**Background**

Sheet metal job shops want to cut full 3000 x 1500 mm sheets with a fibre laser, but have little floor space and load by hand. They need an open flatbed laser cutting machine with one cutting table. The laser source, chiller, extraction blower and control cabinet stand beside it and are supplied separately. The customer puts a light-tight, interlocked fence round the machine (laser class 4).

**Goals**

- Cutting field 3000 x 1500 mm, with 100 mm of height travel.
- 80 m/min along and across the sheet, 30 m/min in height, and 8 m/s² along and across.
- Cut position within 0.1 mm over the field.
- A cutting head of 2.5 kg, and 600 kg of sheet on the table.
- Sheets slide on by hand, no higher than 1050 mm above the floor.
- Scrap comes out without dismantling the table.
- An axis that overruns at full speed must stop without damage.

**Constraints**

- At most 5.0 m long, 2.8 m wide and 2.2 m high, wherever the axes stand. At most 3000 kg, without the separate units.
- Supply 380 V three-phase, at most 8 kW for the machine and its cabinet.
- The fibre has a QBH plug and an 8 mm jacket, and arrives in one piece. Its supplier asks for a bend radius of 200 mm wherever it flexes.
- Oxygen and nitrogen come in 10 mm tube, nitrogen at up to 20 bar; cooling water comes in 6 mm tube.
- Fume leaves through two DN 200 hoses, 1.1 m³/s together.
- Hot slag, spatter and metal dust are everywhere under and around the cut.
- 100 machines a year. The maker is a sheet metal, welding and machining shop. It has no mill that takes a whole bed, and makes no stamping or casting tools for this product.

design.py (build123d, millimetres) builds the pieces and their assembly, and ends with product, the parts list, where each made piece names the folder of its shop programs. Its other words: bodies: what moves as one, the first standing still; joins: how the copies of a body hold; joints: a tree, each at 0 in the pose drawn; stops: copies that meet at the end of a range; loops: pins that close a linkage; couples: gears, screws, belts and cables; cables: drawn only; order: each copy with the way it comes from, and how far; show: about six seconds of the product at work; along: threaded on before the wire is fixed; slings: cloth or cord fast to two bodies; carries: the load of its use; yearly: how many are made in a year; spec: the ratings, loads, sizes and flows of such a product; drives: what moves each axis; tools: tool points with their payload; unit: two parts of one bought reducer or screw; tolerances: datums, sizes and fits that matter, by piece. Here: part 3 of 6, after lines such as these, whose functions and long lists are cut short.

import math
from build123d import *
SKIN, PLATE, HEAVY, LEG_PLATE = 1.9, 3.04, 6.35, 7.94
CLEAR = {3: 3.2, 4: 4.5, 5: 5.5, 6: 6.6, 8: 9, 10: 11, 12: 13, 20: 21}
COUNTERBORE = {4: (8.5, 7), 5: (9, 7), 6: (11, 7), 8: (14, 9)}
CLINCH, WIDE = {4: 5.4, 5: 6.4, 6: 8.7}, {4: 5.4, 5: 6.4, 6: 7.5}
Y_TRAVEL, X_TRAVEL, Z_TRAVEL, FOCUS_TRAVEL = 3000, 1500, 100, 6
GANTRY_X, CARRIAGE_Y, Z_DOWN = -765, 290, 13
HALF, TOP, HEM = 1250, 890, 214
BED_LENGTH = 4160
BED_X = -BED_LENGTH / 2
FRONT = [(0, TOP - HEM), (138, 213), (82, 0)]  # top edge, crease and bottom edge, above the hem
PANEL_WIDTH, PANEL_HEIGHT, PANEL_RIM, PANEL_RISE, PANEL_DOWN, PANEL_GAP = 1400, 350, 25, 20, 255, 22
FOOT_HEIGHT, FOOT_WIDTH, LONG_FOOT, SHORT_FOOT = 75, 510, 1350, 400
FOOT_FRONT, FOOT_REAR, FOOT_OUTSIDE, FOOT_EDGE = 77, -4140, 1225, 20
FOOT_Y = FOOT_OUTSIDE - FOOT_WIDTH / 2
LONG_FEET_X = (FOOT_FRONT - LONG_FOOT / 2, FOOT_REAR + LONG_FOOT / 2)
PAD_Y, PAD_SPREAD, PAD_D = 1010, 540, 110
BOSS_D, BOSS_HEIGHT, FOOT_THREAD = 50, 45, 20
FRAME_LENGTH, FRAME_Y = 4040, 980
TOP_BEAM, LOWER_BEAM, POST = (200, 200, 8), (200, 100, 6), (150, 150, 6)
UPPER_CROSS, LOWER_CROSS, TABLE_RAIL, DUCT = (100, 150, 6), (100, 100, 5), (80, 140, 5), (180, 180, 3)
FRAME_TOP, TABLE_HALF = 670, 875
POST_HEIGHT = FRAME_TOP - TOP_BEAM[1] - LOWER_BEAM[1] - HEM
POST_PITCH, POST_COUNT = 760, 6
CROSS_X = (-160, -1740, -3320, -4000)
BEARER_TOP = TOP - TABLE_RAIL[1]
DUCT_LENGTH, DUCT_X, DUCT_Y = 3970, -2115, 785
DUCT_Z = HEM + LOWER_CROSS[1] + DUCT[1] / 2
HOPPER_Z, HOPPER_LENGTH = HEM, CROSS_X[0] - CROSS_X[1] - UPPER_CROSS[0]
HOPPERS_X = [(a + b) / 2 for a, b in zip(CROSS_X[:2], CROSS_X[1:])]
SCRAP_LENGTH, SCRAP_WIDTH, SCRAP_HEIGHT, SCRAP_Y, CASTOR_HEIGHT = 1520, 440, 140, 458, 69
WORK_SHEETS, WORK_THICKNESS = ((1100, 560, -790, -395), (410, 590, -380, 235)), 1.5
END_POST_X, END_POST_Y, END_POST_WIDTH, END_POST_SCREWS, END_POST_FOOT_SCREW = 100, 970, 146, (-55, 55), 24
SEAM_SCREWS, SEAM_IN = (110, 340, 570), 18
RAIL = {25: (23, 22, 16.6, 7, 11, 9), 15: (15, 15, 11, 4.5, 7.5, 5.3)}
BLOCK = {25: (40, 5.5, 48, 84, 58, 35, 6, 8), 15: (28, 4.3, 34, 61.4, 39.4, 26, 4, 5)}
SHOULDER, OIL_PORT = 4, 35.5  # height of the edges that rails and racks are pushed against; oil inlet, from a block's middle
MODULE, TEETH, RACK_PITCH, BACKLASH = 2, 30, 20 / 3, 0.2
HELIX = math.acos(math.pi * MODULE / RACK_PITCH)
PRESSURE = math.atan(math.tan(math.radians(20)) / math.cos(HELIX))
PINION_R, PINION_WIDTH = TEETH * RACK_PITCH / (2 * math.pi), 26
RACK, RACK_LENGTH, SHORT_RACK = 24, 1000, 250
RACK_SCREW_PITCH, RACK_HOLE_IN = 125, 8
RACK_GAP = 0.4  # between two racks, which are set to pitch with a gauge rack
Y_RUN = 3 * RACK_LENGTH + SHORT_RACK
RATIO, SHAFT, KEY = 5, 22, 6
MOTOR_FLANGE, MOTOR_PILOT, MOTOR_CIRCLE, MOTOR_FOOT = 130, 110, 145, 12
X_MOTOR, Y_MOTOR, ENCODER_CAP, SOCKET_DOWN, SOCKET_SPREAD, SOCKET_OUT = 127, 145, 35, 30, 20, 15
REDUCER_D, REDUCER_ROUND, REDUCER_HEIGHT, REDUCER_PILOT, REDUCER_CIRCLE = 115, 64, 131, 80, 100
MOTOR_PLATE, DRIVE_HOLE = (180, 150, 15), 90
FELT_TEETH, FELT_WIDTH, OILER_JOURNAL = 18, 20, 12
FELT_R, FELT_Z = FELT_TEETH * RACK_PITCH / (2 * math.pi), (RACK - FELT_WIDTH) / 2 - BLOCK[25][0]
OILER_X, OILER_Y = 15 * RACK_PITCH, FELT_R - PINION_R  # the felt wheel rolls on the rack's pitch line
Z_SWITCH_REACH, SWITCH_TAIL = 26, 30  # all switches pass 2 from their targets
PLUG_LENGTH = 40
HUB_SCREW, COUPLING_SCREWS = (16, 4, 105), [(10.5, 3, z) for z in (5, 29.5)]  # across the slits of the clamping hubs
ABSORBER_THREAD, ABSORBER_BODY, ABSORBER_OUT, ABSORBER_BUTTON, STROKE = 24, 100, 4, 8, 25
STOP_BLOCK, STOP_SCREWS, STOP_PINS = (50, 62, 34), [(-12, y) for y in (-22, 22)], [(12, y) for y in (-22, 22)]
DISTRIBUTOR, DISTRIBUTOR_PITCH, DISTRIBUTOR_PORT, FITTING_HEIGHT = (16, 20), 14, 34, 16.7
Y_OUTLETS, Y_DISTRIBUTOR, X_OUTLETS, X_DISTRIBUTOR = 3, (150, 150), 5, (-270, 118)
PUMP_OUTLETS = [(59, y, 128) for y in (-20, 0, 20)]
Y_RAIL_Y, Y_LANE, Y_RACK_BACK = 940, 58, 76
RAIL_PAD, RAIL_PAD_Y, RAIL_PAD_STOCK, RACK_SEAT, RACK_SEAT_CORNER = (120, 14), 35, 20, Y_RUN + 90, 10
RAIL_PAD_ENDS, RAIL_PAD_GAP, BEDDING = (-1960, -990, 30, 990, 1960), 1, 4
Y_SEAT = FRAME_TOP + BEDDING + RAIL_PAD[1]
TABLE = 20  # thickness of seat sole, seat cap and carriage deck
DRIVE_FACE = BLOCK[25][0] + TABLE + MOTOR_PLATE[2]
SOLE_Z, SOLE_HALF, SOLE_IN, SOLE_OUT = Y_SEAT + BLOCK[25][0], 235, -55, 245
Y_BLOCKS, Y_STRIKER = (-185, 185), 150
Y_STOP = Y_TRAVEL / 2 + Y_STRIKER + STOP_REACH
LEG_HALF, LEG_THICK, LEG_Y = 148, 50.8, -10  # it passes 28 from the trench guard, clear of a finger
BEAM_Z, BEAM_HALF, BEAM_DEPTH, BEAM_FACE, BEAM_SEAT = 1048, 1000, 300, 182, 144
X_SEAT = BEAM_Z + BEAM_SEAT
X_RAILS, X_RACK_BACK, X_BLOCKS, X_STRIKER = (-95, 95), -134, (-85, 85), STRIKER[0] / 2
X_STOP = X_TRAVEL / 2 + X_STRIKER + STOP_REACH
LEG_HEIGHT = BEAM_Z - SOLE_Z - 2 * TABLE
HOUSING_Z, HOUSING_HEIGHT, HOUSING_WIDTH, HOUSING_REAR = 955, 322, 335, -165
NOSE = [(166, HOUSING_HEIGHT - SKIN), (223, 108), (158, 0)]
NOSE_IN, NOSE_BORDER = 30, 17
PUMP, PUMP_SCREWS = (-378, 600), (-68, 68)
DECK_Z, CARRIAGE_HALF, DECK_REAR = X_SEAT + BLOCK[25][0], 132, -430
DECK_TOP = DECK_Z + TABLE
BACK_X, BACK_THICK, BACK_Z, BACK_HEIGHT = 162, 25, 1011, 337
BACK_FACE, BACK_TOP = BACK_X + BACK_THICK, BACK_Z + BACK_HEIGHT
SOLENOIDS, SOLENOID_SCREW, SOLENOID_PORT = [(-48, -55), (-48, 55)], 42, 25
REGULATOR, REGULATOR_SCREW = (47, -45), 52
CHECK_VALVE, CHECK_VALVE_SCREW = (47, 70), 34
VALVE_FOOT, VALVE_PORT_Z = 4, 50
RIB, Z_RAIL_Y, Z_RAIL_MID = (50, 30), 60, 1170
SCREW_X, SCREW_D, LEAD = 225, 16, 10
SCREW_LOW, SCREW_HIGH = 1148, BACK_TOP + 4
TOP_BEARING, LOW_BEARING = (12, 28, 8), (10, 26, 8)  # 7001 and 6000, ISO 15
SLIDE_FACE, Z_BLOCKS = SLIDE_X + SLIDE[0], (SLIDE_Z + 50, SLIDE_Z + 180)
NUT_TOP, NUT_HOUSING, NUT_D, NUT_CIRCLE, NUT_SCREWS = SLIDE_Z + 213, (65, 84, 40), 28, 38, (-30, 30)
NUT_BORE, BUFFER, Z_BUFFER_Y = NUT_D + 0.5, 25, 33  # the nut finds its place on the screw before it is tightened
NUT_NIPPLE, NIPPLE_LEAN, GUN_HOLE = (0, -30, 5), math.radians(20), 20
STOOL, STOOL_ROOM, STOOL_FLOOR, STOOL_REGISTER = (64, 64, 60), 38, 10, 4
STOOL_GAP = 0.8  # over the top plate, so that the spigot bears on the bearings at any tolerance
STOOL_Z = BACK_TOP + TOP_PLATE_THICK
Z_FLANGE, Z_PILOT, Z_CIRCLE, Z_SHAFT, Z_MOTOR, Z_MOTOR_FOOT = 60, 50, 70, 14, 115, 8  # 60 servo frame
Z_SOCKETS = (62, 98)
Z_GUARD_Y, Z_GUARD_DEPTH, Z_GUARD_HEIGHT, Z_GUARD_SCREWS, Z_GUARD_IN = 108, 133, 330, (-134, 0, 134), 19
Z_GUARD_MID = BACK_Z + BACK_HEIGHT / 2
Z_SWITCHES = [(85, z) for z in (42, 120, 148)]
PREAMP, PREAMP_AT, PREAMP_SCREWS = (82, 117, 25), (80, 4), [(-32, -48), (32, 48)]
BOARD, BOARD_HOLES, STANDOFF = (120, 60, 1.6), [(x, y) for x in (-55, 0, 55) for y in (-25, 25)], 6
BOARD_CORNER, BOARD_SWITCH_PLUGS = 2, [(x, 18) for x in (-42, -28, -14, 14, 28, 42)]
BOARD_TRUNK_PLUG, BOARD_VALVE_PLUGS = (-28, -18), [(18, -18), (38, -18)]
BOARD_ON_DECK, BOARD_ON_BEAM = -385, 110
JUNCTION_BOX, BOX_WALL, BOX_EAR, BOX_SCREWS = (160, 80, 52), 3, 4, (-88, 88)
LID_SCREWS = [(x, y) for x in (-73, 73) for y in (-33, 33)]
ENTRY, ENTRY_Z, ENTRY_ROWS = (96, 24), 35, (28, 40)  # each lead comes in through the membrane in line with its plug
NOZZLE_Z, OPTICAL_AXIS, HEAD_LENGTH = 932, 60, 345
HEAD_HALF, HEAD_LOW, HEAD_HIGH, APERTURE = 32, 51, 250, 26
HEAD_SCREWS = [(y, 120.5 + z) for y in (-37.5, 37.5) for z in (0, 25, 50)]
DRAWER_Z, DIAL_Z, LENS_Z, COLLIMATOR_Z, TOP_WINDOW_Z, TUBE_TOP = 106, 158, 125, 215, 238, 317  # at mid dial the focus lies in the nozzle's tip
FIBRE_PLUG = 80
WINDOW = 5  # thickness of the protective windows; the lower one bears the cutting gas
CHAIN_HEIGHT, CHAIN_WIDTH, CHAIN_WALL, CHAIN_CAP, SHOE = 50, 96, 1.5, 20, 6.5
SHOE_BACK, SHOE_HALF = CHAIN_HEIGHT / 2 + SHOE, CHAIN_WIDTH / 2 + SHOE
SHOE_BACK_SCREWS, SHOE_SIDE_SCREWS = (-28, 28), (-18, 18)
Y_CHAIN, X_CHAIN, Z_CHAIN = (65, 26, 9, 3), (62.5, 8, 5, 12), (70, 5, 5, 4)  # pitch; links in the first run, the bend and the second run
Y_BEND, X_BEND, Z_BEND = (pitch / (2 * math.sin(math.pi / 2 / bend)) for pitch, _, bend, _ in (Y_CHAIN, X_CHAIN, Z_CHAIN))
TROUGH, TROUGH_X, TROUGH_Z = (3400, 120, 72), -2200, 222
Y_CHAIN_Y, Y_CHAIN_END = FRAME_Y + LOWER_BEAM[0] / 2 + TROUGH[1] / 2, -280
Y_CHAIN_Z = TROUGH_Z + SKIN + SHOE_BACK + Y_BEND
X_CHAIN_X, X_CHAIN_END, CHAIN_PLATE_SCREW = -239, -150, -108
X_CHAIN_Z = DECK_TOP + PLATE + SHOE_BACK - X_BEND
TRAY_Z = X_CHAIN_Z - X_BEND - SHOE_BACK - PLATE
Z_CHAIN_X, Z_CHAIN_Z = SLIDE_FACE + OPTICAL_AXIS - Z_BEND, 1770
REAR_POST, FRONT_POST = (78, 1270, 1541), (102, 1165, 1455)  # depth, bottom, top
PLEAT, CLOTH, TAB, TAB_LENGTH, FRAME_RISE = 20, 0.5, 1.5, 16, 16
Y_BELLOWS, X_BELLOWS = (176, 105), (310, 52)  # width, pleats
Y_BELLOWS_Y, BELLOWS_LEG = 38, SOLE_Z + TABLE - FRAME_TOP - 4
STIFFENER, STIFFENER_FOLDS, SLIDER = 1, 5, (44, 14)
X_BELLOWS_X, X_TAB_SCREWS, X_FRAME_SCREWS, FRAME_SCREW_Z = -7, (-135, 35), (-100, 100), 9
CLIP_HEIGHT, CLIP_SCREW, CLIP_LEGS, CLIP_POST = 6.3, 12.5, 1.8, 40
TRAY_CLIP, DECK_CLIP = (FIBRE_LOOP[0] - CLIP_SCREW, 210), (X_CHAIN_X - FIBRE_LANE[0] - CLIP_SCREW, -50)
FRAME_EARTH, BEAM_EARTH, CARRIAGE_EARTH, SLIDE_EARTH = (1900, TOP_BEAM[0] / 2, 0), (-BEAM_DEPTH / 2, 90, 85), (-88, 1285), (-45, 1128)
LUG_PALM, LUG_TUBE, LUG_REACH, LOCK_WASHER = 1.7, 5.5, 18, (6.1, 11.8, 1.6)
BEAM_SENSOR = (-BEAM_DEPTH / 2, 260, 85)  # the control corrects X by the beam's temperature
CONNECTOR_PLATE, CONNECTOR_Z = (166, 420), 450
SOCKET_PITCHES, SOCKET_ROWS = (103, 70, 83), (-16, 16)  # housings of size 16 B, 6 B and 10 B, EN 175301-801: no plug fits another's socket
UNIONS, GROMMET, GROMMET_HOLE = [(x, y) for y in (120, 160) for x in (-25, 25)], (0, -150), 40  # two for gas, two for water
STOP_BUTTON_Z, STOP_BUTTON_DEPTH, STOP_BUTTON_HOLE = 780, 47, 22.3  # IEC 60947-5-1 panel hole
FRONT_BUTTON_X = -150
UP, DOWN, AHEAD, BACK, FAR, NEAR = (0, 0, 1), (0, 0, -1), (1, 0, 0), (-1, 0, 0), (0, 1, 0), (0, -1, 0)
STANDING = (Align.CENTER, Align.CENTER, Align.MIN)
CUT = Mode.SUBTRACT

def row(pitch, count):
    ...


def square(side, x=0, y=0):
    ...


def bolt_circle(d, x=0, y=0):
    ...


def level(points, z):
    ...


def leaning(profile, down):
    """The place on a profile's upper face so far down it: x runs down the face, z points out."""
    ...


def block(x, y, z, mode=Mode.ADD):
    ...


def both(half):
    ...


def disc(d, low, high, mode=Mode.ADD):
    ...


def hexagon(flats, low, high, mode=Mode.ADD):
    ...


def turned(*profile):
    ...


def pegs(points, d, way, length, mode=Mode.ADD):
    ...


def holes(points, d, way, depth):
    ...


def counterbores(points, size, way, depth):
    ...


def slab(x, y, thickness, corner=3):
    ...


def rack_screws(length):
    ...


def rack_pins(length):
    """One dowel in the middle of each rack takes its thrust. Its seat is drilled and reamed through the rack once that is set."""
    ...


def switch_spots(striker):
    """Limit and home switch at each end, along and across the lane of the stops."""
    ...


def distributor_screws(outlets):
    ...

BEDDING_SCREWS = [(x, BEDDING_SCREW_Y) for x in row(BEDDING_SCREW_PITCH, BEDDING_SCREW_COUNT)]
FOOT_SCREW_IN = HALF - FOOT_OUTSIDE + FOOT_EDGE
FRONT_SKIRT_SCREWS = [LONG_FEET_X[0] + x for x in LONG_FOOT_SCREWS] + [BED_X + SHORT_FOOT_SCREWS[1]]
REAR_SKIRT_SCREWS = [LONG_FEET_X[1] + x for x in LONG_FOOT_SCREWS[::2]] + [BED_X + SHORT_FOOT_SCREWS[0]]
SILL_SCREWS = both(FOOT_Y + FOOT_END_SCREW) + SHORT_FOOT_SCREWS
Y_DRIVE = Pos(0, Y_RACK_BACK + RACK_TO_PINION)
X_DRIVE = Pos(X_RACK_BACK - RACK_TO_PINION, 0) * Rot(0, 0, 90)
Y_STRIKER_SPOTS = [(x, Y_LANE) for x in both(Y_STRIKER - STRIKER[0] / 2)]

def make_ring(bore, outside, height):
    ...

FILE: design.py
def make_rack(length):
    slope, lean = math.tan(PRESSURE), RACK * math.tan(HELIX)
    root, tip = RACK_PITCH / 4 - 1.25 * MODULE * slope, RACK_PITCH / 4 + MODULE * slope
    gap = [(-tip, RACK), (-root, RACK - 2.25 * MODULE), (root, RACK - 2.25 * MODULE), (tip, RACK)]
    teeth = [(k * RACK_PITCH + x - lean / 2, y) for k in range(-2, round(length / RACK_PITCH) + 3) for x, y in gap]
    with BuildPart() as rack:
        with BuildSketch():
            Polygon((teeth[0][0], 0), (teeth[-1][0], 0), *teeth[::-1], align=None)
        extrude(amount=math.hypot(lean, RACK), dir=(lean, 0, RACK))
        block((RACK_GAP / 2, length - RACK_GAP / 2), (-1, RACK + 1), (-1, RACK + 1), Mode.INTERSECT)
        with Locations(*[(x, RACK_HOLE_IN, RACK) for x in rack_screws(length)]):
            CounterBoreHole(3.5, COUNTERBORE[6][0] / 2, COUNTERBORE[6][1], RACK)
        holes([(x, RACK_HOLE_IN, 0) for x in rack_pins(length)], 6, UP, RACK)
    return rack.part


def helical_wheel(teeth, width):
    pitch_radius = teeth * RACK_PITCH / (2 * math.pi)
    base = pitch_radius * math.cos(PRESSURE)
    twist = width * math.tan(HELIX) / pitch_radius

    def flank(radius, tooth, way):
        angle = math.acos(min(base / radius, 1))
        half = (RACK_PITCH / 2 - BACKLASH) / (2 * pitch_radius) + math.tan(PRESSURE) - PRESSURE - math.tan(angle) + angle
        turn = 2 * math.pi * tooth / teeth - math.pi / 2 - twist / 2 + way * half
        return radius * math.cos(turn), radius * math.sin(turn)

    radii = (pitch_radius - 1.25 * MODULE, pitch_radius, pitch_radius + MODULE)
    with BuildSketch() as section:
        with BuildLine():
            for tooth in range(teeth):
                for way in (-1, 1):
                    ThreePointArc(*[flank(r, tooth, way) for r in radii])
                Line(flank(radii[2], tooth, -1), flank(radii[2], tooth, 1))
                Line(flank(radii[0], tooth, 1), flank(radii[0], tooth + 1, -1))
        make_face()
    return Solid.extrude_linear_with_rotation(section.face(), (0, 0, 0), (0, 0, width), math.degrees(twist))


def make_pinion():
    wheel = helical_wheel(TEETH, PINION_WIDTH)
    with BuildPart() as pinion:
        add(wheel)
        disc(SHAFT, 0, PINION_WIDTH, CUT)
        block((0, SHAFT / 2 + 2.8), both(KEY / 2), (0, PINION_WIDTH), CUT)  # DIN 6885 keyway
    return pinion.part


def make_felt_wheel():
    wheel = helical_wheel(FELT_TEETH, FELT_WIDTH)
    with BuildPart() as felt:
        add(wheel)
        disc(OILER_JOURNAL + 0.1, 0, FELT_WIDTH, CUT)
    return felt.part


PINION_Z = (RACK - PINION_WIDTH) / 2 - DRIVE_FACE
KEY_SEAT = (SHAFT / 2 - 3.5, SHAFT / 2 + 2.5), both(KEY / 2), (PINION_Z + 3, PINION_Z + 23)


def make_pinion_key():
    with BuildPart() as key:
        block(*KEY_SEAT)
    return key.part


def make_reducer_case():
    with BuildPart() as case:
        with BuildSketch(Plane.XY.offset(REDUCER_ROUND)):
            RectangleRounded(MOTOR_FLANGE, MOTOR_FLANGE, 8)
        extrude(amount=REDUCER_HEIGHT - REDUCER_ROUND)
        disc(REDUCER_D, 0, REDUCER_ROUND)
        turned((0, -45), (33, -45), (33, -5), (REDUCER_PILOT / 2 - 1, -5), (REDUCER_PILOT / 2 - 0.02, -4), (REDUCER_PILOT / 2 - 0.02, 0), (0, 0))
        for d, low, high in ((40.1, -45, 10), (92, 9.9, 44.1), (30.1, 44, 68), (48, 67.9, REDUCER_HEIGHT), (MOTOR_PILOT, REDUCER_HEIGHT - 7, REDUCER_HEIGHT)):
            disc(d, low, high, CUT)
        holes([HUB_SCREW], 12, FAR, MOTOR_FLANGE)  # for the key of the clamping hub
        holes(level(bolt_circle(REDUCER_CIRCLE), 0), 8, UP, 18)
        holes(level(bolt_circle(MOTOR_CIRCLE), REDUCER_HEIGHT), 8, DOWN, 18)
    return case.part


def make_reducer_output():
    with BuildPart() as carrier:
        disc(SHAFT, PINION_Z + 0.5, PINION_Z + PINION_WIDTH)
        disc(40, PINION_Z + PINION_WIDTH, 10)
        disc(86, 10, 44)
        block(*KEY_SEAT, CUT)
        disc(8, PINION_Z, PINION_Z + 22, CUT)
    return carrier.part


def hub_screw_seats(points, size):
    holes(points, 1.9 * size, FAR, 20)
    holes(points, CLEAR[size], NEAR, points[0][1])
    holes(points, size, NEAR, 30)


def make_reducer_input():
    with BuildPart() as sun:
        disc(30, 44.2, 68)
        disc(45, 68, 118)
        disc(SHAFT, 74, 118, CUT)
        block((0, 30), both(0.75), (90, 118), CUT)  # slit of the clamping hub
        hub_screw_seats([HUB_SCREW], 5)
    return sun.part


def servo_frame(side, circle, pilot, foot_height, length, screw):
    """A square servo frame, fluted at the corners over its screws."""
    slab(both(side / 2), both(side / 2), length, side / 16)
    with BuildSketch(Plane.XY.offset(foot_height)) as flutes:
        with Locations(*square(circle / math.sqrt(2) + 2 * screw)):
            RectangleRounded(4.4 * screw, 4.4 * screw, 1.2 * screw)
    extrude(flutes.sketch, length, mode=CUT)
    holes(level(bolt_circle(circle), 0), CLEAR[screw], UP, foot_height)
    disc(pilot - 0.04, -side / 22, 0)


def make_servo(length):
    half = MOTOR_FLANGE / 2
    with BuildPart() as motor:
        servo_frame(MOTOR_FLANGE, MOTOR_CIRCLE, MOTOR_PILOT, MOTOR_FOOT, length, 8)
        turned((0, length), (45, length), (43, length + ENCODER_CAP - 4), (39, length + ENCODER_CAP), (0, length + ENCODER_CAP))
        with BuildSketch(Plane.XY.offset(MOTOR_FOOT + 10)):  # cooling grooves
            with PolarLocations(half, 3, 90, 270):
                with GridLocations(1, 14, 1, 5):
                    Rectangle(6, 5)
        extrude(amount=length - MOTOR_FOOT - 25, mode=CUT)
        block((-42, -8), (-half - 0.5, 3 - half), (length - 85, length - 28))  # rating plate
        pegs([(x, y, length) for x in both(half - 8) for y in both(half - 38)], 9, UP, 6)  # heads of the tie screws
        pegs([(half, y, length - SOCKET_DOWN) for y in both(SOCKET_SPREAD)], 23, AHEAD, SOCKET_OUT)  # keyed M23 sockets
        disc(SHAFT + 0.1, -10, length + 15, CUT)
        disc(81, 19.9, length - 19.9, CUT)
    return motor.part


def make_servo_rotor(length):
    with BuildPart() as rotor:
        disc(SHAFT, -55, length + 14)
        disc(80, 20, length - 20)
    return rotor.part


def make_plug(thread):
    with BuildPart() as plug:
        turned((thread / 2, -10), (thread / 2 + 2.5, -10), (thread / 2 + 2.5, 8), (thread / 2, 10), (thread / 2, 28), (thread / 3, PLUG_LENGTH), (0, PLUG_LENGTH), (0, 0), (thread / 2, 0))
    return plug.part


def make_z_servo():
    with BuildPart() as motor:
        servo_frame(Z_FLANGE, Z_CIRCLE, Z_PILOT, Z_MOTOR_FOOT, Z_MOTOR - 32, 5)
        pegs([(0, Z_FLANGE / 2, Z_SOCKETS[0])], 17, FAR, SOCKET_OUT)  # keyed M17 socket
        disc(Z_SHAFT + 0.1, -10, Z_MOTOR, CUT)
        disc(37, 9.9, 70.1, CUT)
    return motor.part


def make_z_brake_and_encoder():
    with BuildPart() as cap:
        with BuildSketch(Plane.XY.offset(Z_MOTOR - 32)) as section:
            Rectangle(Z_FLANGE, Z_FLANGE)
            chamfer(section.vertices(), 19)
        extrude(amount=32)
        pegs([(0, Z_FLANGE / 2, Z_SOCKETS[1])], 17, FAR, SOCKET_OUT)
        disc(Z_SHAFT + 0.1, 0, Z_MOTOR - 8, CUT)
    return cap.part


def make_z_rotor():
    with BuildPart() as rotor:
        disc(Z_SHAFT, -30, Z_MOTOR - 10)
        disc(36, 10, 70)
    return rotor.part


def make_coupling():
    with BuildPart() as coupling:
        turned((5, 0), (15, 0), (15, 12), (11, 12), (11, 22), (15, 22), (15, 35), (Z_SHAFT / 2, 35), (Z_SHAFT / 2, 14), (5, 14))
        for z in ((0, 10), (24, 35)):  # slits of the clamping hubs
            block((0, 15), both(0.5), z, CUT)
        hub_screw_seats(COUPLING_SCREWS, 3)
    return coupling.part


def make_ball_screw():
    length = SCREW_HIGH - SCREW_LOW
    with BuildPart() as screw:
        disc(SCREW_D, 0, length)
        disc(TOP_BEARING[0], length, length + 30)
        disc(10, length + 30, length + 45)
        turned((0, 0), (5, 0), (5, -8), (4.8, -8), (4.8, -9.1), (5, -9.1), (5, -10.5), (4.5, -11), (0, -11))  # DIN 471 groove
    return screw.part


def make_ball_nut():
    with BuildPart() as nut:
        disc(48, 0, 10)
        block(both(20), both(24), (0, 10), Mode.INTERSECT)
        disc(NUT_D, -47, 0)
        pegs([Vector(NUT_NIPPLE) + Vector(NEAR) * 4.5], 9, FAR, 12)  # angled grease nipple, DIN 71412 C
        pegs([NUT_NIPPLE], 6.5, (math.cos(NIPPLE_LEAN), 0, math.sin(NIPPLE_LEAN)), 14)
        disc(SCREW_D + 0.1, -47, 10, CUT)
        holes(level(bolt_circle(NUT_CIRCLE), 0), CLEAR[5], UP, 10)
    return nut.part


def make_inner_ring(size):
    bore, _, width = size
    return make_ring(bore, bore + 5.1, width)


def make_outer_ring(size):
    bore, outside, width = size
    return make_ring(bore + 5.2, outside, width)


def make_bearing_nut():
    with BuildPart() as nut:
        disc(16.5, 0, 3)
        hexagon(17, 3, 11)
        disc(12, 0, 11, CUT)
    return nut.part


def make_circlip():
    with BuildPart() as clip:
        disc(13.2, 0, 1)
        disc(9.6, 0, 1, CUT)
        block((0, 8), both(1.2), (0, 1), CUT)
    return clip.part


def make_buffer(d, stud):
    with BuildPart() as buffer:
        disc(d, 0, BUFFER)
        disc(stud, -10, 0)
    return buffer.part


def make_shock_absorber():
    with BuildPart() as body:
        disc(ABSORBER_THREAD, ABSORBER_OUT - ABSORBER_BODY, ABSORBER_OUT)
        chamfer(body.edges().filter_by(GeomType.CIRCLE), 1)
        disc(8, ABSORBER_OUT - 2 * STROKE, ABSORBER_OUT, CUT)
    return body.part


def make_absorber_plunger():
    with BuildPart() as plunger:
        disc(8, ABSORBER_OUT - STROKE, ABSORBER_OUT + STROKE)
        disc(20, ABSORBER_OUT + STROKE, ABSORBER_OUT + STROKE + ABSORBER_BUTTON)
    return plunger.part


def make_absorber_nut():
    with BuildPart() as nut:
        disc(32, 0, 8)
        disc(ABSORBER_THREAD, 0, 8, CUT)
        with PolarLocations(16, 4):  # for a hook spanner
            Box(3, 4, 8, align=STANDING, mode=CUT)
    return nut.part


def make_rack_oiler():
    with BuildPart() as axle:
        disc(16, FELT_Z - 1.2, 0)
        disc(16, FELT_Z - 0.1, FELT_Z + FELT_WIDTH + 0.1, CUT)
        disc(OILER_JOURNAL, FELT_Z - 1.2, 0)
        disc(10, 0, TABLE)
        disc(7, TABLE, TABLE + 12)
        disc(3, FELT_Z + 5, TABLE + 12, CUT)  # the oil's way into the felt
        holes([(0, -OILER_JOURNAL / 2, FELT_Z + FELT_WIDTH / 2)], 2, FAR, OILER_JOURNAL)
    return axle.part


def make_oil_distributor(outlets):
    width, height = DISTRIBUTOR
    screws, ports = distributor_screws(outlets), [(x, 0, DISTRIBUTOR_PORT) for x in row(DISTRIBUTOR_PITCH, outlets + 1)]
    with BuildPart() as bar:
        slab(both(screws[1] + 7), both(width / 2), height, 2)
        pegs(ports, 9, DOWN, DISTRIBUTOR_PORT - height)  # the inlet, and a metering valve for each outlet
        holes(ports, 3, DOWN, DISTRIBUTOR_PORT - 6)
        holes([(ports[0][0], 0, height / 2)], 2.5, AHEAD, DISTRIBUTOR_PITCH * outlets)
        holes([(x, 0, 0) for x in screws], CLEAR[5], UP, height)
    return bar.part


def make_oil_fitting():
    with BuildPart() as fitting:
        disc(6, -5, 0)
        hexagon(10, 0, 4)
        disc(9.8, 4, FITTING_HEIGHT)
        disc(3, -5, FITTING_HEIGHT, CUT)
        disc(4, FITTING_HEIGHT - 15, FITTING_HEIGHT, CUT)
    return fitting.part


# ---------------------------------------------------------------- bought: chains and bellows


def make_drag_chain(size):
    pitch, first, bend, second = size
    radius = pitch / (2 * math.sin(math.pi / 2 / bend))
    pivots = [Vector(-k * pitch, -radius) for k in range(first, 0, -1)]
    pivots += [Vector(0, -radius).rotate(Axis.Z, 180 * k / bend) for k in range(bend + 1)]
    pivots += [Vector(-k * pitch, radius) for k in range(1, second + 1)]
    line = [pivots[0] - Vector(20, 0), *pivots[first : first + bend + 1], pivots[-1] - Vector(20, 0)]
    normals = [(b - a).normalized().rotate(Axis.Z, 90) for a, b in zip(line, line[1:])]
    mitres = [(a + b) / (1 + a.dot(b)) for a, b in zip(normals[:1] + normals, normals + normals[-1:])]

    def band(half):
        return [p - m * half for p, m in zip(line, mitres)] + [p + m * half for p, m in zip(line, mitres)][::-1]

    side = CHAIN_WIDTH / 2 - 1
    joints = [Location(p, math.degrees(math.atan2((b - a).Y, (b - a).X))) for a, p, b in zip(pivots, pivots[1:], pivots[2:])]
    with BuildPart() as chain:
        with BuildSketch(Plane.XZ):
            Polygon(*band(CHAIN_HEIGHT / 2), align=None)
            with Locations(*joints):  # gaps between the links
                with Locations((0, -CHAIN_HEIGHT / 2), (0, CHAIN_HEIGHT / 2)):
                    Rectangle(3, 22, mode=CUT)
        extrude(amount=side, both=True)
        with BuildSketch(Plane.XZ):
            Polygon(*band(CHAIN_HEIGHT / 2 - CHAIN_WALL), align=None)
        extrude(amount=side - CHAIN_WALL, both=True, mode=CUT)
        pegs([(p.X, y, p.Y) for p in pivots for y in (-side - 1, side)], CHAIN_CAP, FAR, 1)
    return chain.part


def make_chain_bracket():
    with BuildPart() as shoe:
        block(both(30), both(SHOE_HALF), (-SHOE_BACK, 20))
        block(both(30), both(CHAIN_WIDTH / 2), (-CHAIN_HEIGHT / 2, 20), CUT)
        holes([(0, y, -SHOE_BACK) for y in SHOE_BACK_SCREWS], 5, UP, SHOE)
        holes([(x, -SHOE_HALF, 0) for x in SHOE_SIDE_SCREWS], 5, FAR, 2 * SHOE_HALF)
    return shoe.part


def make_bellows(size, length, tab_screws, frame_screws, rails, leg=0):
    """Pleats along x, from a tab on the moving table to an upright end frame, with side legs so deep. Stiffeners in the folds ride on the rails."""
    width, pleats = size
    half, step = width / 2, (length - 2 * TAB - 2) / (2 * pleats)
    drop = CLOTH * math.hypot(step, PLEAT) / step
    rail_top = RAIL[25][1] - BLOCK[25][0] - TABLE
    folds = []
    for k in range(2 * pleats + 1):
        sunk = (k % 2) * (PLEAT - drop)
        if leg:
            side = [(half - sunk, TAB - sunk), (half - sunk, -leg), (half - sunk - drop, -leg), (half - sunk - drop, TAB - sunk - drop)]
        else:
            side = [(half, TAB - sunk), (half, TAB - sunk - drop)]
        with BuildSketch(Plane.YZ.offset(TAB + 1 + k * step)) as fold:
            Polygon(*side, *[(-y, z) for y, z in side[::-1]], align=None)
        folds.append(fold.sketch)
    with BuildPart() as stiffener:
        block(both(STIFFENER / 2), both(half - CLOTH / 2), (TAB - PLEAT, TAB - CLOTH / 2))
        with Locations(*[(0, y) for y in rails]):
            with Locations((0, 0, rail_top - SLIDER[1])):
                Box(STIFFENER, SLIDER[0], SLIDER[1] - rail_top, align=STANDING)
                Box(STIFFENER, RAIL[25][0] + 1, SLIDER[1], align=STANDING, mode=CUT)
    with BuildPart() as ends:
        block((0, TAB + 1), both(half), (0, TAB))
        for y in tab_screws:
            block((-TAB_LENGTH, 0), (y - 10, y + 10), (0, TAB))
        block((length - TAB - 1, length), both(half), (0, TAB))
        block((length - TAB, length), both(half), (0, FRAME_RISE))
        holes([(-TAB_LENGTH / 2, y, 0) for y in tab_screws], CLEAR[5], UP, TAB)
        holes([(length, y, FRAME_SCREW_Z) for y in frame_screws], CLEAR[5], BACK, TAB)
    crests = [Pos(TAB + 1 + 2 * k * step, 0) for k in range(STIFFENER_FOLDS - 1, pleats - 2, STIFFENER_FOLDS)]
    with BuildPart() as bellows:
        loft(folds, ruled=True, clean=False)
        add([ends.part, *[crest * stiffener.part for crest in crests]], clean=False)
    return bellows.part


def make_y_bellows(way, side):
    """way: towards the rear or the front; side: near or far."""
    screws = [way * side * (END_POST_Y - Y_RAIL_Y - Y_BELLOWS_Y + y) for y in END_POST_SCREWS]
    length = BED_LENGTH / 2 - END_POST_X - SOLE_HALF - way * (GANTRY_X - BED_X)
    return make_bellows(Y_BELLOWS, length, screws, screws, [-way * side * Y_BELLOWS_Y], BELLOWS_LEG)


def make_x_bellows(way):  # flat: the beam's lip closes the side towards the cut
    tab, frame, rails = ([way * (X_BELLOWS_X - x) for x in places] for places in (X_TAB_SCREWS, X_FRAME_SCREWS, X_RAILS))
    return make_bellows(X_BELLOWS, BEAM_HALF - CARRIAGE_HALF - way * CARRIAGE_Y, tab, frame, rails)


# ---------------------------------------------------------------- bought: cutting head

GAS_PORT, SENSOR_PORT, WATER_PORTS = (15, 44, 112), (0, -40, 88), [(22, y, HEAD_HIGH + 16) for y in (-24, 24)]
HOLDER = (LENS_Z - 3, DIAL_Z + 12)


def make_head_body():
    mount = -OPTICAL_AXIS
    with BuildPart() as body:
        block(both(HEAD_HALF), both(HEAD_HALF), (HEAD_LOW, HEAD_HIGH))
        chamfer(body.edges().filter_by(Axis.Z), 3)
        for z in (DRAWER_Z - 14, 200):  # joints between nozzle, focus and collimator units
            with BuildSketch(Plane.XY.offset(z)):
                Rectangle(3 * HEAD_HALF, 3 * HEAD_HALF)
                RectangleRounded(2 * HEAD_HALF - 2, 2 * HEAD_HALF - 2, 6, mode=CUT)
            extrude(amount=1, mode=CUT)
        block((mount, mount + 12), both(45), (114, 177))
        block((mount, -HEAD_HALF), both(28), (114, 177))
        block((3, 27), (HEAD_HALF, 54), (70, 92))
        block(both(11), (-46, -HEAD_HALF), (66, 78))
        block((HEAD_HALF, HEAD_HALF + 0.8), both(22), (214, 244))  # cover of the collimator
        pegs([(HEAD_HALF, y, 206) for y in both(23)], 6, AHEAD, 3)
        pegs([(x, -HEAD_HALF, DRAWER_Z) for x in both(20)], 7, NEAR, 4)  # screws that centre the beam
        pegs([GAS_PORT], 15, DOWN, 20)
        pegs([SENSOR_PORT], 7, DOWN, 10)
        pegs(WATER_PORTS, 11, DOWN, 16)
        counterbores([(mount + 12, y, z) for y, z in HEAD_SCREWS], 5, BACK, 12)
        disc(APERTURE, HEAD_LOW, HEAD_HIGH, CUT)
        disc(40, HOLDER[0] - FOCUS_TRAVEL, HOLDER[1] + FOCUS_TRAVEL, CUT)
        disc(30, COLLIMATOR_Z, COLLIMATOR_Z + 3, CUT)
        disc(30, TOP_WINDOW_Z, TOP_WINDOW_Z + WINDOW, CUT)
        block((-22, HEAD_HALF), both(21), (DRAWER_Z - 7, DRAWER_Z + 7), CUT)
        holes([(0, 0, DIAL_Z)], 20, AHEAD, HEAD_HALF)
        holes([(22.9, 0, DIAL_Z)], 24.2, AHEAD, 3.2)
        holes([GAS_PORT], 6, DOWN, 34)  # gas enters under the window
        holes([(GAS_PORT[0], GAS_PORT[1], 81)], 5, (-GAS_PORT[0], -GAS_PORT[1], 0), 40)
        holes(WATER_PORTS, 4, DOWN, 62)  # water goes down, across and up
        holes([(WATER_PORTS[0][0], WATER_PORTS[0][1], 207)], 3.5, FAR, 48)
    return body.part


def make_collimator_tube():
    with BuildPart() as barrel:
        turned((APERTURE / 2, HEAD_HIGH), (22.5, HEAD_HIGH), (22.5, TUBE_TOP), (APERTURE / 2, TUBE_TOP))
    return barrel.part


def make_fibre_socket():
    with BuildPart() as socket:
        turned((8, TUBE_TOP), (18, TUBE_TOP), (18, HEAD_LENGTH - 14), (14, HEAD_LENGTH), (8, HEAD_LENGTH))
    return socket.part


def make_fibre_plug():
    top = HEAD_LENGTH + FIBRE_PLUG
    with BuildPart() as plug:
        turned((0, TUBE_TOP), (8, TUBE_TOP), (8, HEAD_LENGTH), (11, HEAD_LENGTH), (11, top - 25), (5, top), (0, top))
    return plug.part


def make_lens(crown):
    with BuildPart() as lens:
        with BuildSketch(Plane.XZ):
            with BuildLine():
                Polyline((0, 3 + crown), (0, 0), (15, 0), (15, 3), (12.5, 3))
                TangentArc((0, 3 + crown), (12.5, 3), tangent=(1, 0))
            make_face()
        revolve(axis=Axis.Z)
    return lens.part


def make_protective_window():
    with BuildPart() as glass:
        disc(30, 0, WINDOW)
    return glass.part


def make_lens_holder():
    with BuildPart() as holder:
        disc(39.9, *HOLDER)
        disc(APERTURE, *HOLDER, CUT)
        disc(30, LENS_Z, LENS_Z + 3, CUT)
        block((14.5, 20), both(20), (DIAL_Z - 2.03, DIAL_Z + 2.03), CUT)  # slot for the dial's pin
    return holder.part


def make_focus_dial():
    with BuildPart() as dial:
        turned((0, 21), (9.95, 21), (9.95, 23), (12, 23), (12, 26), (9.95, 26), (9.95, 32.1), (23, 32.1), (23, 36), (12, 36), (11, 39), (0, 39))
        pegs([(0, FOCUS_TRAVEL, 21)], 4, DOWN, 6)
        hexagon(5, 35, 39, CUT)
        with PolarLocations(20, 12):  # scale ticks
            with Locations((0, 0, 36)):
                Box(4, 0.6, 0.6, mode=CUT)
    return dial.part


def make_window_drawer():
    with BuildPart() as drawer:
        block((-22, HEAD_HALF), both(21), both(7))
        block((HEAD_HALF, HEAD_HALF + 6), both(HEAD_HALF), both(9))
        pegs([(HEAD_HALF + 6, y, 0) for y in both(23)], 8, AHEAD, 10)  # thumb screws
        pegs([(HEAD_HALF + 14, y, 0) for y in both(23)], 15, AHEAD, 12)
        disc(APERTURE, -7, 7, CUT)
        disc(30, 0, WINDOW, CUT)
    return drawer.part


def make_nozzle_cone():
    with BuildPart() as cone:
        turned((7, 24), (19, 24), (19, 28), (27, HEAD_LOW), (APERTURE / 2, HEAD_LOW))
    return cone.part


def make_ceramic_ring():
    with BuildPart() as ring:
        turned((5.5, 11), (12, 11), (12, 17), (14, 17), (14, 24), (5.5, 24))
    return ring.part


def make_lock_ring():
    with BuildPart() as ring:
        turned((12.2, 14), (19, 14), (21, 17), (21, 28), (19, 28), (19, 24), (14.2, 24), (14.2, 17), (12.2, 17))
        with PolarLocations(22, 12):
            Cylinder(2, 28, align=STANDING, mode=CUT)
    return ring.part


def make_nozzle():
    with BuildPart() as nozzle:
        turned((0.75, 0), (2.5, 0), (14, 8), (14, 11), (5.5, 11), (5.5, 16), (4, 16))
    return nozzle.part


# ---------------------------------------------------------------- bought: fittings


def make_levelling_foot():
    with BuildPart() as pad:
        turned((0, 0), (PAD_D / 2, 0), (PAD_D / 2, 12), (24, 30), (15, 32), (15, 50), (10, 50), (10, HEM - 15), (0, HEM - 15))
        hexagon(30, 36, 50)
    return pad.part


def make_ball_transfer():
    with BuildPart() as unit:
        with BuildSketch(Plane.XZ):
            with BuildLine():
                Polyline((0, 33), (0, -15), (4, -15), (4, 0), (22, 0), (22, 8), (19.5, 9), (19.5, 13))
                RadiusArc((19.5, 13), (10, 28), -17)
                RadiusArc((10, 28), (0, 33), -12.5)
            make_face()
        revolve(axis=Axis.Z)
    return unit.part


def make_castor_fork():
    with BuildPart() as fork:
        block((-28, 10), both(12), (-52, -8))
        block((-28, 10), both(10), (-52, -12), CUT)
        disc(36, -10, 0)
        disc(8, 0, 15)
        pegs([(-18, -12, 25 - CASTOR_HEIGHT)], 6, FAR, 24)
    return fork.part


def make_castor_wheel():
    with BuildPart() as wheel:
        pegs([(-18, -9, 25 - CASTOR_HEIGHT)], 50, FAR, 18)
        holes([(-18, -9, 25 - CASTOR_HEIGHT)], 6, FAR, 18)
    return wheel.part


def make_proximity_switch(reach):
    with BuildPart() as switch:
        disc(12, -reach, SWITCH_TAIL - 8)
        hexagon(17, 0, 4)
        disc(8, SWITCH_TAIL - 8, SWITCH_TAIL)
    return switch.part


def valve_base(spread, width, ports):
    """A valve body on a foot, with upright push-in ports for 10 tube over one gallery."""
    block(both(width / 2), both(spread + 6), (0, VALVE_FOOT))
    block(both(width / 2), both(spread - 7), (0, 30))
    pegs([(0, y, 30) for y in ports], 16, UP, VALVE_PORT_Z - 30)
    holes([(0, y, 12) for y in ports], 7, UP, VALVE_PORT_Z)
    holes([(0, ports[0], 16)], 6, FAR, ports[-1] - ports[0])
    holes([(0, y, 0) for y in both(spread)], CLEAR[5], UP, VALVE_FOOT)


def make_gas_valve():
    with BuildPart() as valve:
        valve_base(SOLENOID_SCREW, 30, both(SOLENOID_PORT))
    return valve.part


def make_gas_valve_coil():
    with BuildPart() as coil:
        slab(both(19), both(15), 48, 5)
    return coil.part


def make_proportional_valve():
    with BuildPart() as valve:
        block(both(24), both(25), (0, 100))
        valve_base(REGULATOR_SCREW, 36, both(35))
        disc(14, 100, 115)
    return valve.part


def make_check_valve():
    with BuildPart() as valve:
        valve_base(CHECK_VALVE_SCREW, 24, (-18, 0, 18))
    return valve.part


def make_preamplifier():
    length, width, height = PREAMP
    with BuildPart() as box:
        slab(both(length / 2), both(width / 2), height, 4)
        holes(level(PREAMP_SCREWS, 0), CLEAR[4], UP, height)
        holes(level(PREAMP_SCREWS, 8), 8, UP, height)
        pegs([(-x, y, height) for x, y in PREAMP_SCREWS], 5.5, UP, 1)  # screws of the lid
        pegs([(20, -width / 2 - 10, height / 2)], 10, FAR, width + 20)
    return box.part


def make_oil_pump():
    with BuildPart() as pump:
        slab(both(45), both(58), 105, 10)
        block(both(30), both(76), (0, VALVE_FOOT))
        block(both(47), both(60), (105, 150))
        pegs(PUMP_OUTLETS, 9, BACK, 12)
        holes([(0, y, 0) for y in PUMP_SCREWS], CLEAR[5], UP, VALVE_FOOT)
    return pump.part


def make_bulkhead_socket(pitch):
    half = pitch / 2
    with BuildPart() as socket:
        slab(both(half + 5), both(21.5), 4)
        slab(both(half - 5), both(21.5), 29)
        block(both(half - 10), both(16), (-20, 0))
        block(both(half - 8.5), both(18), (14, 29), CUT)
        block((half - 14.5, half - 8.5), (12, 18), (14, 29))  # key
        holes([(x, y, 0) for x in both(half) for y in SOCKET_ROWS], CLEAR[4], UP, 4)
    return socket.part


def make_bulkhead_union(thread, flats, hose):
    with BuildPart() as union:
        disc(thread, -18, 24)
        hexagon(flats, 0, 7)
        disc(hose, -18, 24, CUT)
    return union.part

def make_junction_box():
    length, width, height = JUNCTION_BOX
    with BuildPart() as box:
        slab(both(length / 2), both(width / 2), height, 6)
        slab(both(BOX_SCREWS[1] + 8), both(15), BOX_EAR, 6)
        with BuildSketch(Plane.XY.offset(BOX_WALL)):
            Rectangle(length - 2 * BOX_WALL, width - 2 * BOX_WALL)
            with Locations(*LID_SCREWS):
                Circle(6, mode=CUT)
        extrude(amount=height, mode=CUT)
        pegs(level(BOARD_HOLES, 0), 6.5, UP, STANDOFF)
        holes(level(BOARD_HOLES, STANDOFF), 3, DOWN, STANDOFF - 0.8)
        holes(level(LID_SCREWS, height), 4, DOWN, 10)
        holes([(x, 0, 0) for x in BOX_SCREWS], WIDE[5], UP, BOX_EAR)
        entry_pad(0, (width / 2 - BOX_WALL, width / 2), CUT)
    return box.part


def make_junction_box_lid():
    with BuildPart() as lid:
        slab(both(JUNCTION_BOX[0] / 2), both(JUNCTION_BOX[1] / 2), BOX_WALL, 6)
        holes(level(LID_SCREWS, 0), CLEAR[4], UP, BOX_WALL)
    return lid.part


def entry_pad(rim, y, mode=Mode.ADD):
    block(both(ENTRY[0] / 2 + rim), y, [ENTRY_Z + z for z in both(ENTRY[1] / 2 + rim)], mode)


def make_cable_entry():
    wall = JUNCTION_BOX[1] / 2 - BOX_WALL, JUNCTION_BOX[1] / 2
    with BuildPart() as entry:
        entry_pad(0, wall)
        entry_pad(2, (wall[1], wall[1] + 3))
        entry_pad(1, (wall[0] - 2, wall[0]))
        for d, plugs, z in ((4, BOARD_SWITCH_PLUGS, ENTRY_ROWS[0]), (5, BOARD_VALVE_PLUGS, ENTRY_ROWS[1]), (8, [BOARD_TRUNK_PLUG], ENTRY_ROWS[1])):
            holes([(x, wall[0] - 2, z) for x, _ in plugs], d, FAR, BOX_WALL + 5)
    return entry.part


def make_fibre_grommet():
    groove, rim = GROMMET_HOLE / 2, GROMMET_HOLE / 2 + 2
    with BuildPart() as grommet:
        turned((4, -3), (groove, -3), (rim, 0), (groove, 0), (groove, PLATE), (rim + 2, PLATE), (rim + 2, PLATE + 3), (4, PLATE + 3))
    return grommet.part


def make_stop_button_body():
    with BuildPart() as body:
        disc(29.5, 0, 11)
        disc(22, -13, 0)
        block(both(7.5), both(7.5), (-STOP_BUTTON_DEPTH, -13))  # contact blocks
    return body.part


def make_stop_button_head():
    with BuildPart() as head:
        disc(40, 20, 39)
        fillet(head.edges().sort_by(Axis.Z)[-1], 9)
        disc(18, 11, 20)
    return head.part


def make_work_sheet(size):
    with BuildPart() as blank:
        Box(size[0], size[1], WORK_THICKNESS, align=STANDING)
    return blank.part


# ---------------------------------------------------------------- places


def seats(frames, points, way):
    """Places of fasteners that go in along way, at the same points in each frame."""
    return [frame * Plane(p, z_dir=-Vector(way)).location for frame in frames for p in points]


def spots(frames, points, turn=Rot(0, 0, 0)):
    return [frame * Pos(*p) * turn for frame in frames for p in points]


def lifted(frames, z):
    return spots(frames, [(0, 0, z)])


ACROSS, ROUND, OVER, UPRIGHT = Rot(0, 0, 90), Rot(0, 0, 180), Rot(180, 0, 0), Rot(0, 90, 0)
NEAR_FAR = [ROUND, Rot(0, 0, 0)]
FLOOR, FRONT_END, REAR_END = [Pos(0, 0, 0)], [Pos(0, 0, HEM)], [Pos(-BED_LENGTH, 0, HEM)]
SIDES = [Pos(BED_X, 0) * turn for turn in NEAR_FAR]
Y_WAYS = spots(SIDES, [(0, Y_RAIL_Y, Y_SEAT)])
RAIL_PADS = [f"{count} rail pad" for count in ("First", "Second", "Third", "Fourth")]
Y_RUNS = spots(Y_WAYS, [(-Y_RUN / 2, Y_RACK_BACK)])
PADS = [(x, y) for y in both(PAD_Y) for x in (*[middle + x for middle in LONG_FEET_X for x in both(PAD_SPREAD)], BED_X)]
HOPPERS = [Pos(x, 0, HOPPER_Z) * turn for x in HOPPERS_X for turn in NEAR_FAR]
SCRAP_TRAYS = [Pos(x, y, CASTOR_HEIGHT) * turn for x, turn in zip(HOPPERS_X, NEAR_FAR[::-1]) for y in both(SCRAP_Y)]
TABLE_HALVES = [Pos(CROSS_X[1], 0) * turn for turn in NEAR_FAR]
DUCTS = spots(FLOOR, [(DUCT_X, y, DUCT_Z) for y in both(DUCT_Y)])
END_POSTS = spots(SIDES, [(BED_LENGTH / 2 - END_POST_X, y, FRAME_TOP) for y in both(END_POST_Y)])
FASCIA_FACE = [FRONT_END[0] * leaning(FRONT, PANEL_DOWN)]
REAR_WALL = Plane((-BED_LENGTH - SKIN, 0, 0), NEAR, BACK).location
CONNECTORS = [REAR_WALL * Pos(Y_CHAIN_Y, CONNECTOR_Z)]
STOP_BUTTONS = [REAR_WALL * Pos(0, STOP_BUTTON_Z), Plane((FRONT_BUTTON_X, HALF, STOP_BUTTON_Z), BACK, FAR).location]
SEAMS = [(y, HEM + z) for y in both(HALF - SEAM_IN) for z in SEAM_SCREWS]
TOP_BEAMS = spots(SIDES, [(0, FRAME_Y, FRAME_TOP - TOP_BEAM[1] / 2)])
STAYS = [Pos(BED_X - SKIN - LEG_PLATE / 2, 0, HEM) * turn * Pos(0, FOOT_OUTSIDE) for turn in NEAR_FAR]
TROUGHS = spots(FLOOR, [(TROUGH_X + x, -Y_CHAIN_Y, TROUGH_Z) for x in both(TROUGH[0] / 4)])

# The covers are screwed on from below, through the feet.
FRONT_FIXINGS, REAR_FIXINGS = ([(x, y) for y in both(HALF - FOOT_SCREW_IN) for x in screws] for screws in (FRONT_SKIRT_SCREWS, REAR_SKIRT_SCREWS))
END_FIXINGS = [(x, y) for x in (FOOT_FRONT - FOOT_EDGE, FOOT_REAR + FOOT_EDGE) for y in SILL_SCREWS]

GANTRY = [Pos(GANTRY_X, 0)]
SEATS = [GANTRY[0] * turn * Pos(0, Y_RAIL_Y, SOLE_Z) for turn in NEAR_FAR]
CAPS = lifted(SEATS, TABLE + LEG_HEIGHT)
KNEES = [cap * Pos(x, 0, TABLE) for cap, x in zip(CAPS, both(LEG_HALF + SKIN / 2))]
LEG_ENDS = [end for seat, cap in zip(SEATS, CAPS) for end in ((seat, UP), (cap * Pos(0, 0, TABLE), DOWN))]
BEAM, X_WAY = lifted(GANTRY, BEAM_Z), lifted(GANTRY, X_SEAT)
BEAM_ENDS = [BEAM[0] * turn * Pos(0, BEAM_HALF) for turn in NEAR_FAR]
X_RUN = spots(X_WAY, [(X_RACK_BACK, -RACK_LENGTH)], ACROSS)
HOUSINGS = spots(GANTRY, [(0, y, HOUSING_Z) for y in both(HALF)])
NOSES = spots(GANTRY, [(0, y, HOUSING_Z) for y in both(HALF - (HOUSING_WIDTH + NOSE_IN) / 2)])
NOSE_FACES = [nose * leaning(NOSE, 0) for nose in NOSES]
TRAY, HANGER = lifted(GANTRY, TRAY_Z), spots(GANTRY, [(0, -Y_CHAIN_Y, SOLE_Z + TABLE)])

CARRIAGE = spots(GANTRY, [(0, CARRIAGE_Y)])
DECK, Z_AXIS = lifted(CARRIAGE, DECK_Z), spots(CARRIAGE, [(SCREW_X, 0)])
Z_SERVO, COUPLING = lifted(Z_AXIS, STOOL_Z + STOOL_GAP + STOOL[2]), lifted(Z_AXIS, SCREW_HIGH + 32)
Z_WAYS = spots(CARRIAGE, [(BACK_FACE + RIB[0], y, Z_RAIL_MID) for y in both(Z_RAIL_Y)], UPRIGHT)
Z_GUARDS = spots(CARRIAGE, [(BACK_FACE, y, Z_GUARD_MID) for y in both(Z_GUARD_Y)])
Z_POSTS = [CARRIAGE[0] * Pos(BACK_X, 0, REAR_POST[1]) * ROUND, CARRIAGE[0] * Pos(SLIDE_FACE, 0, FRONT_POST[1])]
HEAD = spots(CARRIAGE, [(SLIDE_FACE + OPTICAL_AXIS, 0, NOZZLE_Z)])
PREAMPLIFIER = [Z_GUARDS[0] * Plane.XZ.location * Pos(*PREAMP_AT)]
JUNCTIONS = [
    BEAM_ENDS[0] * Plane((0, PLATE, BOARD_ON_BEAM), AHEAD, FAR).location,
    DECK[0] * Plane((BOARD_ON_DECK, 0, TABLE), NEAR, UP).location,
]
CLIPS = [TRAY[0] * Pos(*TRAY_CLIP, PLATE), DECK[0] * Pos(*DECK_CLIP, TABLE + CLIP_POST)]
DISTRIBUTORS = spots(SEATS, [(*Y_DISTRIBUTOR, TABLE)], ACROSS * ROUND) + spots(DECK, [(*X_DISTRIBUTOR, TABLE)])
OUTLETS = (Y_OUTLETS, Y_OUTLETS, X_OUTLETS)

# The three rack drives: near Y, far Y and X. Each pinion has rolled from its run's start to where it stands.
DRIVES = [seat * Y_DRIVE for seat in SEATS] + [DECK[0] * X_DRIVE]
MOTOR_PLATES, REDUCERS = lifted(DRIVES, TABLE), lifted(DRIVES, TABLE + MOTOR_PLATE[2])
ROLLED = [Y_RUN / 2 + x for x in both(GANTRY_X - BED_X)] + [RACK_LENGTH + CARRIAGE_Y]
OUTPUTS = [reducer * Rot(0, 0, -math.degrees(run / PINION_R)) for reducer, run in zip(REDUCERS, ROLLED)]
OILERS = spots(DRIVES, [(OILER_X, OILER_Y)])
SERVOS = [reducer * Pos(0, 0, REDUCER_HEIGHT) * Rot(0, 0, turn) for reducer, turn in zip(REDUCERS, (0, 180, -90))]
SERVO_PLUGS = [
    place
    for servo, length in zip(SERVOS, (Y_MOTOR, Y_MOTOR, X_MOTOR))
    for place in seats([servo], [(MOTOR_FLANGE / 2 + SOCKET_OUT, y, length - SOCKET_DOWN) for y in both(SOCKET_SPREAD)], BACK)
]
Z_PLUGS = seats(Z_SERVO, [(0, Z_FLANGE / 2 + SOCKET_OUT, z) for z in Z_SOCKETS], NEAR)

# Stops face along -x; strikers hang under the moving tables.
Y_STOPS = [way * Pos(0, Y_LANE, SHOULDER) * turn * Pos(Y_STOP, 0) for way in Y_WAYS for turn in NEAR_FAR]
X_STOPS = [X_WAY[0] * ACROSS * turn * Pos(X_STOP, 0, SHOULDER) for turn in NEAR_FAR]
STOPS, STRIKERS = Y_STOPS + X_STOPS, spots(SEATS, Y_STRIKER_SPOTS, OVER) + [DECK[0] * ACROSS * OVER]
ABSORBERS = seats(STOPS, [(-STOP_BLOCK[0] / 2, 0, STOP_BLOCK[2] / 2)], AHEAD)
Y_SWITCH_SPOTS = [(x, Y_LANE + y, TABLE) for x, y in switch_spots(Y_STRIKER)]
Y_SWITCHES = spots(SEATS[:1], Y_SWITCH_SPOTS[:3]) + spots(SEATS[1:], Y_SWITCH_SPOTS[3:])
X_SWITCHES = spots(DECK, [(x, y, TABLE) for y, x in switch_spots(X_STRIKER)[:3]])
SLIDE_SWITCHES = seats(Z_GUARDS[1:], [(x, 0, z) for x, z in Z_SWITCHES], NEAR)

Y_LOOP = GANTRY[0] * Pos(Y_CHAIN_END + Y_CHAIN[0] * Y_CHAIN[3], -Y_CHAIN_Y, Y_CHAIN_Z)
X_LOOP = CARRIAGE[0] * Pos(X_CHAIN_X, X_CHAIN_END - X_CHAIN[0] * X_CHAIN[3], X_CHAIN_Z) * Rot(0, 0, -90)
Z_LOOP = CARRIAGE[0] * Pos(Z_CHAIN_X, 0, Z_CHAIN_Z) * Rot(0, -90, 0)


def chain_ends(loop, size, radius, turns):
    return [loop * Pos(-size[0] * links, 0, z) * Rot(turn, 0, 0) for links, z, turn in zip(size[1::2], both(radius), turns)]


Y_SHOES, X_SHOES, Z_SHOES = chain_ends(Y_LOOP, Y_CHAIN, Y_BEND, (0, 180)), chain_ends(X_LOOP, X_CHAIN, X_BEND, (0, 0)), chain_ends(Z_LOOP, Z_CHAIN, Z_BEND, (180, 0))
Y_FOLDS = [GANTRY[0] * Pos(0, y, SOLE_Z + TABLE) * turn * Pos(SOLE_HALF, 0) for turn in NEAR_FAR for y in both(Y_RAIL_Y + Y_BELLOWS_Y)]
X_FOLDS = [CARRIAGE[0] * Pos(X_BELLOWS_X, 0, DECK_TOP) * ACROSS * turn * Pos(CARRIAGE_HALF, 0) for turn in NEAR_FAR]

# The earth wire goes from screw to screw: one lug brings it, a second takes it on.
EARTHS = [
    TOP_BEAMS[0] * Plane(FRAME_EARTH, DOWN, FAR).location,
    BEAM[0] * Plane(BEAM_EARTH, FAR, BACK).location,
    CARRIAGE[0] * Plane((BACK_X, *CARRIAGE_EARTH), UP, BACK).location,
    CARRIAGE[0] * Plane((SLIDE_FACE, *SLIDE_EARTH), UP, AHEAD).location,
]
LUG_TURNS = [(-45, 45), (0, 180), (-35, 20), (0,)]
LUGS = [earth * Pos(0, 0, k * LUG_PALM) * Rot(0, 0, turn) for earth, turns in zip(EARTHS, LUG_TURNS) for k, turn in enumerate(turns)]
EARTH_WASHERS = [earth * Pos(0, 0, len(turns) * LUG_PALM) for earth, turns in zip(EARTHS, LUG_TURNS)]
BEAM_SENSORS = [BEAM[0] * Plane(BEAM_SENSOR, FAR, BACK).location]

AT = {
    # Bed frame
    "Lower beam": spots(SIDES, [(0, FRAME_Y, HEM + LOWER_BEAM[1] / 2)]),
    "Top beam": TOP_BEAMS,
    "Frame post": spots(SIDES, [(x, FRAME_Y, HEM + LOWER_BEAM[1] + POST_HEIGHT / 2) for x in row(POST_PITCH, POST_COUNT)], UPRIGHT),
    "Lower cross member": spots(FLOOR, [(x, 0, HEM + LOWER_CROSS[1] / 2) for x in CROSS_X], ACROSS),
    "Upper cross member": spots(FLOOR, [(x, 0, BEARER_TOP - LOWER_CROSS[1] - UPPER_CROSS[1] / 2) for x in CROSS_X], ACROSS),
    "Lower beam cap": [side * Pos(0, FRAME_Y, HEM + LOWER_BEAM[1] / 2) * turn * Plane.YZ.offset(FRAME_LENGTH / 2).location for side in SIDES for turn in NEAR_FAR],
    "Top beam cap": [side * Pos(0, FRAME_Y, FRAME_TOP - TOP_BEAM[1] / 2) * turn * Plane.YZ.offset(FRAME_LENGTH / 2).location for side in SIDES for turn in NEAR_FAR],
    "Pad bedding": lifted(Y_WAYS, -RAIL_PAD[1] - BEDDING),
    **{name: lifted(Y_WAYS, -RAIL_PAD[1]) for name in RAIL_PADS},
    "Pad screw": spots(Y_WAYS, level(BEDDING_SCREWS, SHOULDER - COUNTERBORE[8][1])),
    "Long foot": [Pos(x, 0, HEM) * turn * Pos(0, FOOT_Y) for turn in NEAR_FAR for x in LONG_FEET_X],
    "Short foot": spots(SIDES, [(0, FOOT_Y, HEM)]) + [Pos(FOOT_FRONT - FOOT_WIDTH / 2, 0, HEM) * ACROSS * ROUND, Pos(FOOT_REAR + FOOT_WIDTH / 2, 0, HEM) * ACROSS],
    "Foot boss": spots(FLOOR, level(PADS, HEM - HEAVY), OVER),
    "Levelling foot": spots(FLOOR, PADS),
    "Foot lock nut": seats(FLOOR, level(PADS, HEM - HEAVY - BOSS_HEIGHT), UP),
    "Skirt stay": STAYS,
    "Foot rib": spots(STAYS, [(0, -HEAVY, -HEAVY)]),
    "Chain trough": TROUGHS,
